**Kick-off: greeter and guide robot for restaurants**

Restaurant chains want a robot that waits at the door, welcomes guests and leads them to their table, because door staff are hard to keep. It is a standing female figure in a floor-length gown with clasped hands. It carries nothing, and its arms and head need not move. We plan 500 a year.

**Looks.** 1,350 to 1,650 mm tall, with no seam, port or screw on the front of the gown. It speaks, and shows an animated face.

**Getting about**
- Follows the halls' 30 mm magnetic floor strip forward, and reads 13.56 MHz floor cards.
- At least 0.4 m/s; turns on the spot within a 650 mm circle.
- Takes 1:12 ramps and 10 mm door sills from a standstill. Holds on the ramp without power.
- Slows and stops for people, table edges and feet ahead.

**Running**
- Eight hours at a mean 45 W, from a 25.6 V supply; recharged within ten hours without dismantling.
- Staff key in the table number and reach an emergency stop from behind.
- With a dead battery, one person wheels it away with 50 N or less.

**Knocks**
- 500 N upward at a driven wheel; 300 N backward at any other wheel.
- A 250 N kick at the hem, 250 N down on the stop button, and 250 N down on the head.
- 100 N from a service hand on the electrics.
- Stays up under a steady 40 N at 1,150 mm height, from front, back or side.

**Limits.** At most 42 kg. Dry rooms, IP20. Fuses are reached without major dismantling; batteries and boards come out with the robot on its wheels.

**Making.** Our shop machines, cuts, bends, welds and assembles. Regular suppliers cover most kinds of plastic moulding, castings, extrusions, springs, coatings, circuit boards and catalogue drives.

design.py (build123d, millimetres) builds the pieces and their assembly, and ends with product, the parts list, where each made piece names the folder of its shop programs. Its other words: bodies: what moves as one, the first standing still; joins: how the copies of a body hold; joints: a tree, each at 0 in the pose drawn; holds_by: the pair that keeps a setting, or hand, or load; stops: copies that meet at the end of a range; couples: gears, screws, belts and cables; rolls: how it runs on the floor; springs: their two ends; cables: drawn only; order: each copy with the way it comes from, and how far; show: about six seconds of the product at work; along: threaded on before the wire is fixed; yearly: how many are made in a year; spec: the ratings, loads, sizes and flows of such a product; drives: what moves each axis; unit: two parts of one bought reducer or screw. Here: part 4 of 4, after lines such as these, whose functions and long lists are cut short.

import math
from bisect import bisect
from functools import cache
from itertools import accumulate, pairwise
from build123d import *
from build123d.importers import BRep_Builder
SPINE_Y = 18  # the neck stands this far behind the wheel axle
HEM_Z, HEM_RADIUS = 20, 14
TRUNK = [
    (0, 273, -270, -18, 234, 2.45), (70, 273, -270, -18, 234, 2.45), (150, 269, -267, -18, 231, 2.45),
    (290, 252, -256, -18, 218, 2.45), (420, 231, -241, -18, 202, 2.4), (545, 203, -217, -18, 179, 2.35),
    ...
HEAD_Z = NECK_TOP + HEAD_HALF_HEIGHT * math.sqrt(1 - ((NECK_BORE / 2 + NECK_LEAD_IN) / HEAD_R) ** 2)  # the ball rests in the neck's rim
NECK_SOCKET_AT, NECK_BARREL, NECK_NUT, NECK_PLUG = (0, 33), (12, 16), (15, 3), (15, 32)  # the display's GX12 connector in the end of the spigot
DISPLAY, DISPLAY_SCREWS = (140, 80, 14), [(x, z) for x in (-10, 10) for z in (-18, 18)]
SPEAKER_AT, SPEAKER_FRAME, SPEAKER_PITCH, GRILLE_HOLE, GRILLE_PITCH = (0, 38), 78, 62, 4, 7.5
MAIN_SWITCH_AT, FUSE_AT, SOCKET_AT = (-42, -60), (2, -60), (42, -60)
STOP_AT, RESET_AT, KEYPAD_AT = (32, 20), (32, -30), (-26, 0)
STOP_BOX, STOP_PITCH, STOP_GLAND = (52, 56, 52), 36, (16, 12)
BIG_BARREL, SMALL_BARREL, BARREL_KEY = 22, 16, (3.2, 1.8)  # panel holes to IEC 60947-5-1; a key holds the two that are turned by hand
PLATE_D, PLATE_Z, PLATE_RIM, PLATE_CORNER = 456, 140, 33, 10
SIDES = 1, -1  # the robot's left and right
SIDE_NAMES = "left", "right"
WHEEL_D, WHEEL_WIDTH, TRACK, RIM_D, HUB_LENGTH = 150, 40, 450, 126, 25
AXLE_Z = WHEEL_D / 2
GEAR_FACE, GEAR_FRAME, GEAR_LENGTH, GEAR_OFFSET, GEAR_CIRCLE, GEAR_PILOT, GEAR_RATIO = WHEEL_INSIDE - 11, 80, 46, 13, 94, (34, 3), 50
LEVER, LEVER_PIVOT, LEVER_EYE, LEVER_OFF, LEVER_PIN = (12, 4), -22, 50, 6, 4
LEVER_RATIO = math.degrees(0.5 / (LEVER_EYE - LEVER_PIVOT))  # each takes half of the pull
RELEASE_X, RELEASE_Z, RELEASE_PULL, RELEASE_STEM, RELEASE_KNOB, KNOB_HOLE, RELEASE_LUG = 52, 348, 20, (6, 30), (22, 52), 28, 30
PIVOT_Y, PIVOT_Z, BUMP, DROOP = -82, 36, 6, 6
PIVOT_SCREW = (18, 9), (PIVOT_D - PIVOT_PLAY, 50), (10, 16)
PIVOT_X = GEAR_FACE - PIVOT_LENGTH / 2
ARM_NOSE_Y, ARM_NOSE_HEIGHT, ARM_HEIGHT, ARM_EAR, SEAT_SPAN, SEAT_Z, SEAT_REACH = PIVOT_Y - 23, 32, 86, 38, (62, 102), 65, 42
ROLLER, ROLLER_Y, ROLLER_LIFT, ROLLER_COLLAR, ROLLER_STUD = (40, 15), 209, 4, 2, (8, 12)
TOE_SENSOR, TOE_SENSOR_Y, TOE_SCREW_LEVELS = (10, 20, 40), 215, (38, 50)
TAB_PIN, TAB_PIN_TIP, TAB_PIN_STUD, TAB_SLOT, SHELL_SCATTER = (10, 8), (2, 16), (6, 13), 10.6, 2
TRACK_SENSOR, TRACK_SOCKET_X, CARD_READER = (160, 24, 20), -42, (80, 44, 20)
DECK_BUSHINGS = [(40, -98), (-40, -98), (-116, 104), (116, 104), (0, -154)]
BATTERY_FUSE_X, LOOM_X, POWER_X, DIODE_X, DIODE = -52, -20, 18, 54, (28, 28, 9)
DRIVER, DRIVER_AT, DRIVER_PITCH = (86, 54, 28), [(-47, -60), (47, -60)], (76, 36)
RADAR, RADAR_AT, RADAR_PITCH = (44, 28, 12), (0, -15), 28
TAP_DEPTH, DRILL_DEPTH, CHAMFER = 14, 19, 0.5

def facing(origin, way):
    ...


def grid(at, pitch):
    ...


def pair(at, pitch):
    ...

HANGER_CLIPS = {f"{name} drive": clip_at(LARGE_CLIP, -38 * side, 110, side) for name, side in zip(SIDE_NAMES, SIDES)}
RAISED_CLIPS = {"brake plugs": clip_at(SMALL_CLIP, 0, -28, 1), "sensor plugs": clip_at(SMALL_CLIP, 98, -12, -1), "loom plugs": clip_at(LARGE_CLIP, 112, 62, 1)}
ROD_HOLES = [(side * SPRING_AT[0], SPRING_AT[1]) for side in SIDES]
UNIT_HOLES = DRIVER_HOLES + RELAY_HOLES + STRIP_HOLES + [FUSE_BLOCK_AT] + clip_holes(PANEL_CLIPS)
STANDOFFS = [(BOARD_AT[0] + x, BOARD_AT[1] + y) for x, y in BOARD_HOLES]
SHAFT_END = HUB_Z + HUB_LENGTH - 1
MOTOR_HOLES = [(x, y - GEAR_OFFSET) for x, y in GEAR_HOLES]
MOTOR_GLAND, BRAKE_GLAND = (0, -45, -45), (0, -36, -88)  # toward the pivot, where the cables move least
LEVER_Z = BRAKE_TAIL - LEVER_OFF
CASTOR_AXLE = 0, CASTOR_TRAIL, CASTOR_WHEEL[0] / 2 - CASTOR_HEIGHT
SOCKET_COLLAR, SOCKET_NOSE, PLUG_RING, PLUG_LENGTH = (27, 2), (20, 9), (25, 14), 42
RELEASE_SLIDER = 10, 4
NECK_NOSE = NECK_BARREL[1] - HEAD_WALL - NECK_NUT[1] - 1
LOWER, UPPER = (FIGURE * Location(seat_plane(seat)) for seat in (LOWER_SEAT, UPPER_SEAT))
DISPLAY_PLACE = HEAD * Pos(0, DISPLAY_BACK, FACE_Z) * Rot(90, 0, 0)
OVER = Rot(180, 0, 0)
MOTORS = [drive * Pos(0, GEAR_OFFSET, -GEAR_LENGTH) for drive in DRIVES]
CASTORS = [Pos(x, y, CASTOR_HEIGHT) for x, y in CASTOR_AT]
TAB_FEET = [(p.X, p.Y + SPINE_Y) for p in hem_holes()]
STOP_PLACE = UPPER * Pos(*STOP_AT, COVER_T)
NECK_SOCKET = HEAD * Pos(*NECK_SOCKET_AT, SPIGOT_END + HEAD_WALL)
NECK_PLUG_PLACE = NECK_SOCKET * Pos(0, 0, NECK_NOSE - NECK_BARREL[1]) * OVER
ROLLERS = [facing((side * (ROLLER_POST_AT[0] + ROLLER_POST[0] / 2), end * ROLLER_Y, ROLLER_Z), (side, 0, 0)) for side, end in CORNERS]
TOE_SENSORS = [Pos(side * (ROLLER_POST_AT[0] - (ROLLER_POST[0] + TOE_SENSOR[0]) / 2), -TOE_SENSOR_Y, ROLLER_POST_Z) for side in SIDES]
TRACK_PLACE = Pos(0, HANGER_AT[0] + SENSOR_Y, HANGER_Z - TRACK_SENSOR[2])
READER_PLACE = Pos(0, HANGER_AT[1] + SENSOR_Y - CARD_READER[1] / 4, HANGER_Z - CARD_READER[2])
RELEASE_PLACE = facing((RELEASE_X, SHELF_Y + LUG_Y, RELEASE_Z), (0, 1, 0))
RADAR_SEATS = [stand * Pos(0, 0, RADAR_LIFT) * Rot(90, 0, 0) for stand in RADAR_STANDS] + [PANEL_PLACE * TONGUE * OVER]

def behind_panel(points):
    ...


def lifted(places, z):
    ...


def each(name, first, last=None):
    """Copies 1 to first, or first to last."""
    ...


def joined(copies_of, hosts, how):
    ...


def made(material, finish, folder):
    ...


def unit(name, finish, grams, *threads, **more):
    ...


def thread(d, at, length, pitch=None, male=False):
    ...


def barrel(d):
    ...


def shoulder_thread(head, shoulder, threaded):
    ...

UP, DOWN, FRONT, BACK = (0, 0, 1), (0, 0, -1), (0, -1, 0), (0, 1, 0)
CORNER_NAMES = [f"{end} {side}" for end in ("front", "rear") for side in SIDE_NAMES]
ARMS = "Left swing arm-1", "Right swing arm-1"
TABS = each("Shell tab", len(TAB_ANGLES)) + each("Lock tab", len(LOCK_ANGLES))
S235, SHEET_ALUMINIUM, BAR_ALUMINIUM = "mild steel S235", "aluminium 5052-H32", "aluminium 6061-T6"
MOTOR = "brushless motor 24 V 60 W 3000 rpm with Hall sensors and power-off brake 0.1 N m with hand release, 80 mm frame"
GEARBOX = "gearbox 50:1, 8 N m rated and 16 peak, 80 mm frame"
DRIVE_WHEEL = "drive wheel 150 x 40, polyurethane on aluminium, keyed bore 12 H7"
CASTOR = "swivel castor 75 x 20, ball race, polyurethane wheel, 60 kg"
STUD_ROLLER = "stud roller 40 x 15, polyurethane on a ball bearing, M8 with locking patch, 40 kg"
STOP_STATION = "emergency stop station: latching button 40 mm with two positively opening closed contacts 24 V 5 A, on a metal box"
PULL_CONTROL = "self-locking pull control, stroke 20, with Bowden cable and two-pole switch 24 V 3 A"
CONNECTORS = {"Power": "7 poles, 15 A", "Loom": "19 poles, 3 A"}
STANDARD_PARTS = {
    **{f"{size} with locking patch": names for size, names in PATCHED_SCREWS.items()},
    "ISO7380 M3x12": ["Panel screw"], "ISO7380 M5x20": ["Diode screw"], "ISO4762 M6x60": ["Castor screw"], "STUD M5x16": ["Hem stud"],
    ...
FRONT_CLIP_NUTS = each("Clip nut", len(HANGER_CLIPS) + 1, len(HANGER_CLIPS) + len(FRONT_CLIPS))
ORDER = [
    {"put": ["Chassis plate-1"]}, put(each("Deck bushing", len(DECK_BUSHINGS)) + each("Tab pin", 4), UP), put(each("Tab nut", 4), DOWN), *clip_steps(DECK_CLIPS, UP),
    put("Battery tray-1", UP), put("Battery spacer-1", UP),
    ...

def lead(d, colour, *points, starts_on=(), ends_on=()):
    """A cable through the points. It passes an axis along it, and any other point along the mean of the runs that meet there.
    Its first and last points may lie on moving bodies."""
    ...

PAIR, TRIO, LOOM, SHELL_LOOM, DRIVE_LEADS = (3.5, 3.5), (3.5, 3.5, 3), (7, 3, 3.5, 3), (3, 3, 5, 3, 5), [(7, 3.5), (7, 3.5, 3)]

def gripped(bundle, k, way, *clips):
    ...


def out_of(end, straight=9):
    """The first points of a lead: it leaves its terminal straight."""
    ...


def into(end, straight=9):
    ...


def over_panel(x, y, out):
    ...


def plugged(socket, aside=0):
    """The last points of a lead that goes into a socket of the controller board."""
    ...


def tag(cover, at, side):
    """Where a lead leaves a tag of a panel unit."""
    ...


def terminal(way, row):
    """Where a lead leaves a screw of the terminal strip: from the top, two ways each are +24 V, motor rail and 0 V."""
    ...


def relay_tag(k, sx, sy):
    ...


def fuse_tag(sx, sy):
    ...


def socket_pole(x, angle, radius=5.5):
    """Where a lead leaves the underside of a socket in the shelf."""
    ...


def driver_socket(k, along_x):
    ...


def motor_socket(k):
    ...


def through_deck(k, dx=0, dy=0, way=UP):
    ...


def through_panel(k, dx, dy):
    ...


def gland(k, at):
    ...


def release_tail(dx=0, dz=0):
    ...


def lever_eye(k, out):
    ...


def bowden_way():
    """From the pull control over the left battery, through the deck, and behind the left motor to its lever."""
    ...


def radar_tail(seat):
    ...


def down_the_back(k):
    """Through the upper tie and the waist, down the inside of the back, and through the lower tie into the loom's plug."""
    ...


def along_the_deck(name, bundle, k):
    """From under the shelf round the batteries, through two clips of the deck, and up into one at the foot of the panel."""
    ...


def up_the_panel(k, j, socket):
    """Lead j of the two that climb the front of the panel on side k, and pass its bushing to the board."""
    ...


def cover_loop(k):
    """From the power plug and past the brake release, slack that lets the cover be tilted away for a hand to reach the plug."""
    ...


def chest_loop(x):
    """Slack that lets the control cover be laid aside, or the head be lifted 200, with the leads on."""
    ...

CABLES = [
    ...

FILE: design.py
    lead(3, "yellow", *out_of(socket_pole(LOOM_X, 0)), (-4, 146, 268), (6, 134, 280), (12, 125, 322), (26, 118, 344), -release_tail(-5, -3)),
    lead(3, "yellow", release_tail(5, -3), (56, 127, 330), (48, 127, 270), (-10, 132, 220), *along_the_deck("loom", LOOM, 3), *gripped(LOOM, 3, UP, "loom plugs"),
         over_panel(96, 105, 46), over_panel(50, 104, 60), over_panel(10, 99, 50), *plugged("stop", 3)),
    # The brake release: sheath and core
    lead(5, "black", *bowden_way(), ends_on=["left lever"] * 2),
    lead(1.5, "grey", Axis(RELEASE_PLACE * Pos(0, 0, -2 - RELEASE_PULL - RELEASE_SLIDER[1]) * OVER), *bowden_way(), lever_eye(1, LEVER[1] / 2),
         starts_on=["release knob"], ends_on=["left lever", "left lever", "right lever"]),
    # The power cover
    lead(3.5, "red", *cover_loop(0), (30, 168, 250), (36, 172, 284), -tag(LOWER, MAIN_SWITCH_AT, 1)),
    lead(3.5, "red", *cover_loop(1), (34, 172, 252), (44, 172, 284), -tag(LOWER, MAIN_SWITCH_AT, -1)),
    lead(3, "red", *cover_loop(2), (14, 176, 246), (3, 172, 282), -tag(LOWER, FUSE_AT, -1)),
    lead(3, "red", tag(LOWER, FUSE_AT, 1), (-22, 174, 294), -tag(LOWER, SOCKET_AT, -1)),
    lead(4, "black", *cover_loop(3), (-24, 180, 244), (-46, 171, 280), -tag(LOWER, SOCKET_AT, 1)),
    lead(3.5, "grey", *cover_loop(4), (-40, 196, 240), (-62, 194, 280), (-58, 188, 370), Axis((LOWER * Pos(SPEAKER_AT[0] + 22, SPEAKER_AT[1], -24)).position, (1, 0, 0))),
    # The panel
    lead(3.5, "red", relay_tag(0, -1, -1), over_panel(-114, 34, 58), over_panel(-116, 2, 54), *into(terminal(0, -1))),
    lead(3.5, "red", relay_tag(0, 1, -1), over_panel(-98, 66, 54), -relay_tag(1, -1, -1)),
    lead(3.5, "red", relay_tag(1, 1, -1), over_panel(-88, 60, 66), over_panel(-96, -16, 62), *into(terminal(2, 1))),
    lead(3.5, "red", relay_tag(0, 1, -1), over_panel(-100, 41, 50), *into(fuse_tag(-1, 1), 22)),
    lead(3.5, "red", *out_of(terminal(2, -1)), over_panel(-121, -12, 46), *into(fuse_tag(-1, -1))),
    *(lead(2, "red", *out_of(fuse_tag(1, sy)), over_panel(-76, 42 + 8 * sy, 50), over_panel(-62 + 2 * sy, 80, 48), *plugged("relays", sy - 6.2)) for sy in (1, -1)),
    *(lead(4, "grey", relay_tag(k, 1, 1), over_panel(-70, 80 + 18 * k, 58), *plugged("relays", 5 * k + 1.2)) for k in range(2)),
    lead(3, "red", *out_of(terminal(0, 1)), over_panel(-95, 2, 40), over_panel(-74, 56, 42), *plugged("supply", -2)),
    lead(3, "black", *out_of(terminal(4, 1)), over_panel(-84, -44, 44), over_panel(-60, 58, 44), *plugged("supply", 2)),
    lead(3.5, "red", *out_of(terminal(3, 1)), over_panel(-82, -72, 48), *into(driver_socket(0, -16))),
    lead(3.5, "black", *out_of(terminal(5, 1)), over_panel(-86, -84, 40), *into(driver_socket(0, -24))),
    lead(3.5, "red", *out_of(terminal(3, -1)), over_panel(-84, -58, 56), over_panel(6, -80, 52), *into(driver_socket(1, -16))),
    lead(3.5, "black", *out_of(terminal(4, -1)), over_panel(-88, -76, 54), over_panel(0, -90, 46), *into(driver_socket(1, -24))),
    *(lead(4, "grey", *out_of(driver_socket(k, 20)), over_panel(x + 18, -70, 48), over_panel(x - 8 * side, -12, 44), *plugged(f"{name} driver"))
      for k, (name, side, (x, _)) in enumerate(zip(SIDE_NAMES, SIDES, DRIVER_AT))),
    # The drives' leads take the arms' stroke in a bow between gland and hanger
    *(cable for k, (side, name) in enumerate(zip(SIDES, SIDE_NAMES)) for cable in (
        lead(7, "black", gland(k, MOTOR_GLAND), (side * 94, -76, 68), (side * 62, -100, 70), *gripped(DRIVE_LEADS[k], 0, UP, f"{name} drive"), through_deck(k, 0, -5),
             *gripped(DRIVE_LEADS[k], 0, UP, f"{name} motor"), -motor_socket(k), starts_on=[f"{name} arm"]),
        lead(3.5, "grey", gland(k, BRAKE_GLAND), (side * 54, -56, 64), (side * 38, -88, 70), *gripped(DRIVE_LEADS[k], 1, UP, f"{name} drive"), through_deck(k, -5 * side, -5),
             *gripped(DRIVE_LEADS[k], 1, UP, f"{name} motor"), over_panel(-side * 26, -106, 22), over_panel(-side * 4, -82, 27), *gripped(PAIR, k, UP, "brake plugs"),
             Axis(over_panel(-side * 5, -1, 32), UP), *plugged(f"{name} brake"), starts_on=[f"{name} arm"]))),
    # The sensors
    lead(3, "grey", Axis(TRACK_PLACE * Pos(TRACK_SOCKET_X, 0, TRACK_SENSOR[2] + 6)), *gripped(DRIVE_LEADS[1], 2, UP, "right drive"), through_deck(1, 4, -1),
         *gripped(DRIVE_LEADS[1], 2, UP, "right motor"), over_panel(60, -110, 22), over_panel(92, -86, 24), *gripped(TRIO, 2, UP, "sensor plugs"),
         over_panel(94, 12, 33), over_panel(80, 23, 36), *plugged("track sensor")),
    lead(3.5, "grey", Axis(READER_PLACE * facing((-CARD_READER[0] / 2 - 6, 0, 10), (-1, 0, 0))), (-102, 102, 66), through_deck(2), (-123, 95, 158),
         *along_the_deck("sensors", PAIR, 1)[2:], *gripped(TRIO, 1, UP, "sensor plugs"), over_panel(94, 30, 34), over_panel(80, 46, 37), *plugged("card reader")),
    lead(3.5, "grey", radar_tail(RADAR_SEATS[2]), (-42, 172, 228), (-46, 146, 214), *along_the_deck("sensors", PAIR, 0), *gripped(TRIO, 0, UP, "sensor plugs"),
         over_panel(96, 50, 34), over_panel(80, 68, 37), *plugged("rear radar")),
    *(lead(3.5, "grey", radar_tail(seat), over_panel(*by), *gripped(PAIR, 1 - j, DOWN, "radar plugs"), over_panel(38 + 4 * j, 22, -11), over_panel(37 + 6 * j, 3, -17),
           through_panel(1, 6 * j - 3, 2), over_panel(31 + 11 * j, -6, 42), over_panel(24 + 14 * j, 10, 46), *plugged(f"{name} radar"))
      for j, (name, seat, by) in enumerate((("visitor", behind_panel([RADAR_AT])[0], (18, 70, -10)), ("table", RADAR_SEATS[3], (28, 84, -10))))),
    *(lead(3.5, "grey", radar_tail(RADAR_SEATS[k]), *up_the_panel(k, 0, "radar")) for k in range(2)),
    *(lead(3.5, "grey", Axis(sensor * Pos(0, 0, TOE_SENSOR[2] + 4)), through_deck(4, 6 * side), *up_the_panel(k, 1, "toe sensor")) for k, (side, sensor) in enumerate(zip(SIDES, TOE_SENSORS))),
    # The loom in the shell
    *(lead(3, "yellow", Axis(STOP_PLACE * Pos(2 - 4 * k, 0, -STOP_GLAND[1]) * OVER), *chest_loop(4 * k - 14), *down_the_back(k)) for k in range(2)),
    lead(3, "grey", tag(UPPER, RESET_AT, 1), (-26, 24, 1066), *chest_loop(-5), *down_the_back(3)),
    lead(5, "grey", Axis(UPPER * Pos(*KEYPAD_AT, -10) * OVER), *chest_loop(2), *down_the_back(2)),
    lead(5, "black", Axis(NECK_PLUG_PLACE * Pos(0, 0, NECK_PLUG[1])), (6, 20, 1124), *chest_loop(9), *down_the_back(4)),
    # The display's own lead is long enough to be plugged in before the display goes into the face
    lead(5, "black", Axis(DISPLAY_PLACE * Pos(36, 0, -6) * OVER), (40, 40, HEAD_Z + 36), (24, 84, HEAD_Z + 4), (4, 60, HEAD_Z - 70), -Axis(NECK_SOCKET * Pos(0, 0, 8))),
]

product = {
    "name": "Greeter and guide robot with clasped hands",
    "yearly": 500,
    "pieces": {
        "Body": made("PA6", "white paint", "body"),
        "Head": made("PA6", "white paint", "head"),
        "Head cover": made("aluminium 3003-H14", "white paint", "head_cover"),
        "Face window": made("acrylic", "#26201c plastic", "face_window"),
        "Display mast": made(SHEET_ALUMINIUM, "aluminium", "display_mast"),
        "Power cover": made(SHEET_ALUMINIUM, "dark grey paint", "power_cover"),
        "Control cover": made(SHEET_ALUMINIUM, "dark grey paint", "control_cover"),
        "Shell tab": made(S235, "zinc steel", "shell_tab"),
        "Lock tab": made(S235, "zinc steel", "lock_tab"),
        "Lock angle": made(S235, "zinc steel", "lock_angle"),
        "Lock rod": made("free-cutting steel 11SMnPb30", "zinc steel", "lock_rod"),
        "Roller post": made(BAR_ALUMINIUM, "aluminium", "roller_post"),
        "Chassis plate": made(S235, "dark grey paint", "chassis_plate"),
        "Castor stool": made(S235, "zinc steel", "castor_stool"),
        "Left swing arm": made(S235, "zinc steel", "left_swing_arm"),
        "Right swing arm": made(S235, "zinc steel", "right_swing_arm"),
        "Pivot block": made(BAR_ALUMINIUM, "aluminium", "pivot_block"),
        "Spring rod": made("free-cutting steel 11SMnPb30", "zinc steel", "spring_rod"),
        "Drive spring": made("spring steel", "blackened steel", "drive_spring"),
        "Sensor hanger": made(SHEET_ALUMINIUM, "aluminium", "sensor_hanger"),
        "Battery tray": made(S235, "dark grey paint", "battery_tray"),
        "Battery strap": made(S235, "zinc steel", "battery_strap"),
        "Strap post": made(BAR_ALUMINIUM, "aluminium", "strap_post"),
        "Plug shelf": made(SHEET_ALUMINIUM, "aluminium", "plug_shelf"),
        "Radar bracket": made(SHEET_ALUMINIUM, "aluminium", "radar_bracket"),
        "Panel post": made(BAR_ALUMINIUM, "aluminium", "panel_post"),
        "Board panel": made(SHEET_ALUMINIUM, "aluminium", "board_panel"),
        "Controller board": made("FR4", "green plastic", "controller_board"),
        "Board cover": made("FR4", "green plastic", "board_cover"),
        "Gearhead": unit(GEARBOX, "aluminium", 880, *(thread(6, (x, y, 0), -TAP_DEPTH) for x, y in MOTOR_HOLES),
                         *(thread(5, (x, y, -GEAR_LENGTH), TAP_DEPTH) for x, y in MOTOR_HOLES)),
        "Gearhead pinion": unit(GEARBOX, "steel", 15),
        "Gearhead shaft": unit(GEARBOX, "steel", 150, thread(5, (0, 0, SHAFT_END), -TAP_DEPTH)),
        "Wheel motor": unit(MOTOR, "black paint", 950),
        "Motor rotor": unit(MOTOR, "steel", 330),
        "Motor brake": unit(MOTOR, "black paint", 280),
        "Brake disc": unit(MOTOR, "steel", 25),
        "Brake lever": unit(MOTOR, "zinc steel", 35),
        "Release control": unit(PULL_CONTROL, "chrome", 60, barrel(SMALL_BARREL)),
        "Release stem": unit(PULL_CONTROL, "steel", 14, thread(RELEASE_STEM[0], (0, 0, RELEASE_STEM[1]), -TAP_DEPTH, male=True)),
        "Release knob": unit("pull knob 22 x 52, M6", "black plastic", 18, thread(RELEASE_STEM[0], (0, 0, 0), TAP_DEPTH)),
        "Pivot axle": unit("shoulder screw ISO 7379 12 x 50, M10, with locking patch", "blackened steel", 69, shoulder_thread(*PIVOT_SCREW)),
        "Tab pin": unit("tapered locating pin 10 x 24, M6", "blackened steel", 12, thread(TAB_PIN_STUD[0], (0, 0, 0), -TAB_PIN_STUD[1], male=True)),
        "Wheel key": unit("parallel key DIN 6885 A 4 x 4 x 18", "steel", 2),
        "Wheel hub": unit(DRIVE_WHEEL, "aluminium", 400),
        "Tyre": unit(DRIVE_WHEEL, "#3a3a3a plastic", 240, material="TPU"),
        "Castor plate": unit(CASTOR, "zinc steel", 100),
        "Castor fork": unit(CASTOR, "zinc steel", 150),
        "Castor wheel": unit(CASTOR, "#3a3a3a plastic", 95),
        "Roller stud": unit(STUD_ROLLER, "steel", 20, thread(ROLLER_STUD[0], (0, 0, 0), -ROLLER_STUD[1], male=True)),
        "Roller": unit(STUD_ROLLER, "#3a3a3a plastic", 40),
        "Pivot bush": unit("flanged sintered bronze bush ISO 2795 12 x 18 x 20", "bronze", 22, material="sintered bronze"),
        "Rubber stop": unit("rubber buffer ring 9.7 x 20 x 5", "black rubber", 1, material="rubber"),
        "End washer": unit("washer DIN 440 M5", "zinc steel", 3.5),
        "Hem washer": unit("washer DIN 440 M5", "zinc steel", 3.5),
        "Deck bushing": unit("snap-in cable bushing 26 x 22 for sheet of 4", "black plastic", 2, material="PA6"),
        "Panel bushing": unit("snap-in cable bushing 26 x 22 for sheet of 2", "black plastic", 2, material="PA6"),
        "Cable tie": unit("cable tie 4.8 on a bonded base 36 x 14", "white plastic", 2, material="PA6"),
        "Large clip": unit("P-clip for a bundle of 10.5, M4", "black plastic", 1, material="PA6"),
        "Small clip": unit("P-clip for a bundle of 7, M4", "black plastic", 1, material="PA6"),
        "Board spacer": unit("spacer 6 x 3.2 x 8", "black plastic", 0.2, material="PA6"),
        "Battery": unit("LiFePO4 battery 12.8 V 22 Ah with protection board, thermistor and terminal caps", "#1f4f8f plastic", 2700),
        "Battery pad": unit("self-adhesive foam strip 25 x 15", "black rubber", 6, material="foam"),
        "Battery spacer": unit("self-adhesive foam strip 25 x 10", "black rubber", 4, material="foam"),
        "Motor driver": unit("brushless motor driver 24 V 8 A with current monitor, in a metal case", "black paint", 180),
        "Motor relay": unit("power relay 30 A, coil 24 V", "black plastic", 35),
        "Terminal strip": unit("barrier terminal strip with closed sides, six ways linked in pairs, 25 A", "black plastic", 45),
        "Fuse block": unit("covered fuse block with two fuses 5 x 20, T 160 mA", "black plastic", 12),
        "Toe sensor": unit("infrared time-of-flight sensor 5 V 0.3 W, flat fan of 100 degrees, 0.02 to 1 m, RS-485", "#2a2a2a plastic", 12),
        "Track sensor": unit("magnetic guide sensor 24 V 1 W, 16 points, RS-485", "#2a2a2a plastic", 130),
        "Card reader": unit("RFID card reader 13.56 MHz, 5 V 0.5 W, RS-485", "#2a2a2a plastic", 80),
        "Radar": unit("24 GHz ranging radar module 5 V 0.4 W, 0.1 to 5 m, RS-485", "grey plastic", 18, *(thread(3, (x, y, 0), 7) for x, y in pair((0, 0), RADAR_PITCH))),
        "Display": unit("6 inch display module 5 V 2 W, RS-485", "black plastic", 170, *(thread(3, (x, y, 0), 7) for x, y in DISPLAY_SCREWS)),
        "Speaker": unit("speaker 77 mm, 8 ohm 3 W", "black paint", 150),
        "Keypad": unit("panel keypad 3 x 4", "grey plastic", 30),
        "Stop box": unit(STOP_STATION, "yellow paint", 130, *(thread(4, (x, y, 0), 8) for x, y in grid((0, 0), (STOP_PITCH,) * 2))),
        "Stop button": unit(STOP_STATION, "#c0281e plastic", 50),
        "Main switch": unit("rotary main switch 22 mm, 32 V 20 A", "black plastic", 35, barrel(BIG_BARREL)),
        "Reset button": unit("push button 16 mm, 24 V 2 A", "steel", 15, barrel(SMALL_BARREL)),
        "Main fuse": unit("panel fuse holder with fuse 6.3 x 32, 15 A", "black plastic", 14, barrel(SMALL_BARREL)),
        "Fuse holder": unit("panel fuse holder with fuse 5 x 20, 5 A", "black plastic", 14, barrel(SMALL_BARREL)),
        "Charge diode": unit("Schottky diode module 60 V 15 A in an insulated metal case", "aluminium", 18),
        **{f"{name} socket": unit(f"keyed round panel socket, {poles}", "black plastic", 20, barrel(BIG_BARREL), thread(SOCKET_NOSE[0], (0, 0, SOCKET_COLLAR[1]), SOCKET_NOSE[1], 1, True))
           for name, poles in CONNECTORS.items()},
        **{f"{name} plug": unit(f"keyed round plug, {poles}", "black plastic", 25, thread(SOCKET_NOSE[0], (0, 0, 0), SOCKET_NOSE[1], 1)) for name, poles in CONNECTORS.items()},
        "Charging socket": unit("charging socket GX16, three female poles, 30 V 5 A", "chrome", 18, barrel(SMALL_BARREL)),
        "Neck socket": unit("keyed panel socket GX12, four poles, 3 A", "chrome", 7, thread(NECK_BARREL[0], (0, 0, 0), -NECK_BARREL[1], 1, True)),
        "Neck plug": unit("keyed plug GX12, four poles, 3 A", "chrome", 10, thread(NECK_BARREL[0], (0, 0, 0), NECK_NOSE, 1)),
        "Socket nut": unit("panel nut M12 x 1", "chrome", 2, thread(NECK_BARREL[0], (0, 0, 0), NECK_NUT[1], 1)),
        "Large panel nut": unit("panel nut M22 x 1", "chrome", 6, thread(BIG_BARREL, (0, 0, 0), 4, 1)),
        "Small panel nut": unit("panel nut M16 x 1", "chrome", 3, thread(SMALL_BARREL, (0, 0, 0), 3, 1)),
        **{name: {"bought": size} for size, names in STANDARD_PARTS.items() for name in names},
    },
    "bodies": {
        "frame": ["Chassis plate-1"],
        **{body: members for n, side in enumerate(SIDE_NAMES, 1) for body, members in {
            f"{side} arm": [ARMS[n - 1], f"Gearhead-{n}", f"Wheel motor-{n}", f"Motor brake-{n}", f"Pivot axle-{n}", f"Axle nut-{n}",
                            *each("Gearhead screw", 4 * n - 3, 4 * n), *each("Motor screw", 4 * n - 3, 4 * n)],
            f"{side} wheel": [f"Gearhead shaft-{n}", f"Wheel key-{n}", f"Wheel hub-{n}", f"Tyre-{n}", f"End washer-{n + 2}", f"End screw-{n + 2}"],
            f"{side} rotor": [f"Motor rotor-{n}", f"Gearhead pinion-{n}", f"Brake disc-{n}"], f"{side} lever": [f"Brake lever-{n}"]}.items()},
        "release knob": ["Release stem-1", "Release knob-1"],
        **{f"{corner} roller": [f"Roller-{n}"] for n, corner in enumerate(CORNER_NAMES, 1)},
        **{f"{corner} castor {part}": [f"Castor {part}-{n}"] for n, corner in enumerate(CORNER_NAMES, 1) for part in ("fork", "wheel")},
    },
    "joins": [
        # Pads and window are held by adhesive tape, and can be peeled off again; the ties' bases are bonded for good
        *joined(each("Cable tie", 2), ["Body-1"], "glue"), ["Face window-1", "Head-1", "glue"],
        ["Battery pad-1", "Battery strap-1", "glue"], ["Battery spacer-1", "Battery tray-1", "glue"],
        # The knurled inserts are sunk in hot, and the knurl is not drawn
        *joined(each("Cover insert", 8), ["Body-1"], "press"), *joined(each("Head insert", 6) + each("Neck insert", 3), ["Head-1"], "press"),
        # Nuts, studs and standoffs are clinched: the sheet flows into a groove in their shanks
        ["Rod nut-1", "Lock tab-2", "press"], *joined(each("Hem stud", len(TAB_FEET)), TABS, "press"),
        *joined(each("Sensor nut", 4), each("Sensor hanger", 2), "press"), *joined(each("Clip nut", len(HANGER_CLIPS)), ["Sensor hanger-1"], "press"),
        *joined(each("Unit nut", len(UNIT_HOLES)) + FRONT_CLIP_NUTS + each("Board standoff", len(STANDOFFS)) + each("Clip standoff", len(RAISED_CLIPS)), ["Board panel-1"], "press"),
        *joined(each("Deck bushing", len(DECK_BUSHINGS)), ["Chassis plate-1"], "snap"), *joined(each("Panel bushing", 2), ["Board panel-1"], "snap"),
        *joined(each("Pivot bush", 4), each("Pivot block", 2), "press"), *joined(each("Block dowel", 4), each("Pivot block", 2), "press"),
        *joined(each("Rubber stop", 4), each("Spring rod", 2) * 2, "press"),
    ],
    "joints": [
        *(joint for name, side in zip(SIDE_NAMES, SIDES) for joint in (
            {"name": f"{name} swing", "type": "hinge", "on": "frame", "moves": f"{name} arm", "at": [side * PIVOT_X, PIVOT_Y, PIVOT_Z], "axis": [1, 0, 0],
             "range": [-DROOP, BUMP]},  # the spring keeps the wheel down over bumps and dips
            {"name": f"{name} wheel", "type": "hinge", "on": f"{name} arm", "moves": f"{name} wheel", "at": [side * TRACK / 2, 0, AXLE_Z], "axis": [1, 0, 0]},
            {"name": f"{name} rotor", "type": "hinge", "on": f"{name} arm", "moves": f"{name} rotor", "at": [side * (GEAR_FACE - GEAR_LENGTH), GEAR_OFFSET, AXLE_Z], "axis": [1, 0, 0]})),
        *(joint for name, place in zip(CORNER_NAMES, CASTORS) for joint in (
            {"name": f"{name} swivel", "type": "hinge", "on": "frame", "moves": f"{name} castor fork", "at": list(place.position), "axis": [0, 0, 1]},
            {"name": f"{name} castor", "type": "hinge", "on": f"{name} castor fork", "moves": f"{name} castor wheel", "at": list(place.position + Vector(CASTOR_AXLE)), "axis": [1, 0, 0]})),
        *({"name": f"{name} roller", "type": "hinge", "on": "frame", "moves": f"{name} roller", "at": list(place.position), "axis": [1, 0, 0]}
          for name, place in zip(CORNER_NAMES, lifted(ROLLERS, ROLLER_COLLAR + ROLLER[1] / 2))),
        {"name": "brake release", "type": "slide", "on": "frame", "moves": "release knob", "at": list(RELEASE_PLACE.position), "axis": list(BACK),
         "range": [0, RELEASE_PULL], "holds_by": ["Release control-1", "Release stem-1"]},
        *({"name": f"{name} lever", "type": "hinge", "on": f"{name} arm", "moves": f"{name} lever", "at": list((motor * Pos(0, LEVER_PIVOT, LEVER_Z)).position), "axis": [0, 0, side],
           "range": [0, LEVER_RATIO * RELEASE_PULL]}
          for name, side, motor in zip(SIDE_NAMES, SIDES, MOTORS)),
    ],
    "stops": [{"joint": f"{name} swing", "at": angle, "between": [ARMS[k], f"Rubber stop-{k + first}"]}
              for k, name in enumerate(SIDE_NAMES) for angle, first in ((BUMP, 1), (-DROOP, 3))]
    + [{"joint": "brake release", "at": at, "between": ["Release stem-1", "Release control-1"]} for at in (0, RELEASE_PULL)],
    "springs": [{"copy": f"Drive spring-{k + 1}", "from": ["frame", [*ROD_HOLES[k], PLATE_Z]], "to": [f"{name} arm", [*ROD_HOLES[k], SEAT_Z]]} for k, name in enumerate(SIDE_NAMES)],
    "couples": [{"follows": f"{name} rotor", "drive": f"{name} wheel", "ratio": GEAR_RATIO, "between": [f"Gearhead pinion-{n}", f"Gearhead shaft-{n}"], "unit": True}
                for n, name in enumerate(SIDE_NAMES, 1)]
    + [{"follows": f"{name} lever", "drive": "brake release", "ratio": LEVER_RATIO, "cable": True} for name in SIDE_NAMES],
    # 0.191 N m at 3000 rpm through 50:1 at 81 %; the driver's 8 A give twice that; 60 rpm are 0.47 m/s.
    # Speeding up on a 1:12 ramp takes 1.8 N m a wheel. The controller asks 3 at most, and 7 where a floor card has it creep over a sill.
    # Standing on the ramp takes 1.2 N m, and each brake holds 5 N m without power. With the release knob out, 25 N wheel it away.
    "drives": [{"joint": f"{name} wheel", "by": [f"Wheel motor-{n}", f"Motor rotor-{n}"], "rated": 7.7, "peak": 15, "speed": 360, "brake": True}
               for n, name in enumerate(SIDE_NAMES, 1)],

    "rolls": {"along": list(FRONT), "wheels": [["left wheel", "Tyre-1"], ["right wheel", "Tyre-2"], *([f"{name} castor", f"Castor wheel-{n}"] for n, name in enumerate(CORNER_NAMES, 1))]},
    "cables": CABLES,
    "order": ORDER,
    "show": [{"light": True, "seconds": 0.5}, {"move": {"roll": 400}, "seconds": 1.3},
             {"move": {"roll": 480, "left swing": BUMP, "right swing": BUMP}, "seconds": 0.3}, {"move": {"roll": 560, "left swing": 0, "right swing": 0}, "seconds": 0.3},
             {"move": {"roll": 800}, "seconds": 0.9}, {"light": True, "seconds": 0.8},
             {"move": {"roll": 950, **{f"{name} swivel": 20 if "front" in name else -20 for name in CORNER_NAMES}}, "seconds": 0.9},
             {"move": {"roll": 1200, **{f"{name} swivel": 0 for name in CORNER_NAMES}}, "seconds": 1}],
    "spec": {"size": [546, 504, 1500], "grams": 33000, "volts": 25.6, "watts": 45, "run_hours": 8,
             # A wheel, a castor or a roller meets a kerb; a foot kicks the hem; a hand slams the stop button, leans on the head and pushes on the panel
             "loads": [{"on": "Tyre-1", "newtons": 500, "way": list(UP), "at": [TRACK / 2, 0, 0]},
                       {"on": "Castor wheel-1", "newtons": 300, "way": list(BACK)}, {"on": "Roller-1", "newtons": 300, "way": list(BACK)},
                       {"on": "Body-1", "newtons": 250, "way": list(BACK), "at": [0, TRUNK[0][2] + SPINE_Y, HEM_Z + HEM_RADIUS]},
                       {"on": "Stop button-1", "newtons": 250, "way": list(DOWN)},
                       {"on": "Head-1", "newtons": 250, "way": list(DOWN)}, {"on": "Board panel-1", "newtons": 100, "way": list(FRONT)}]},
}
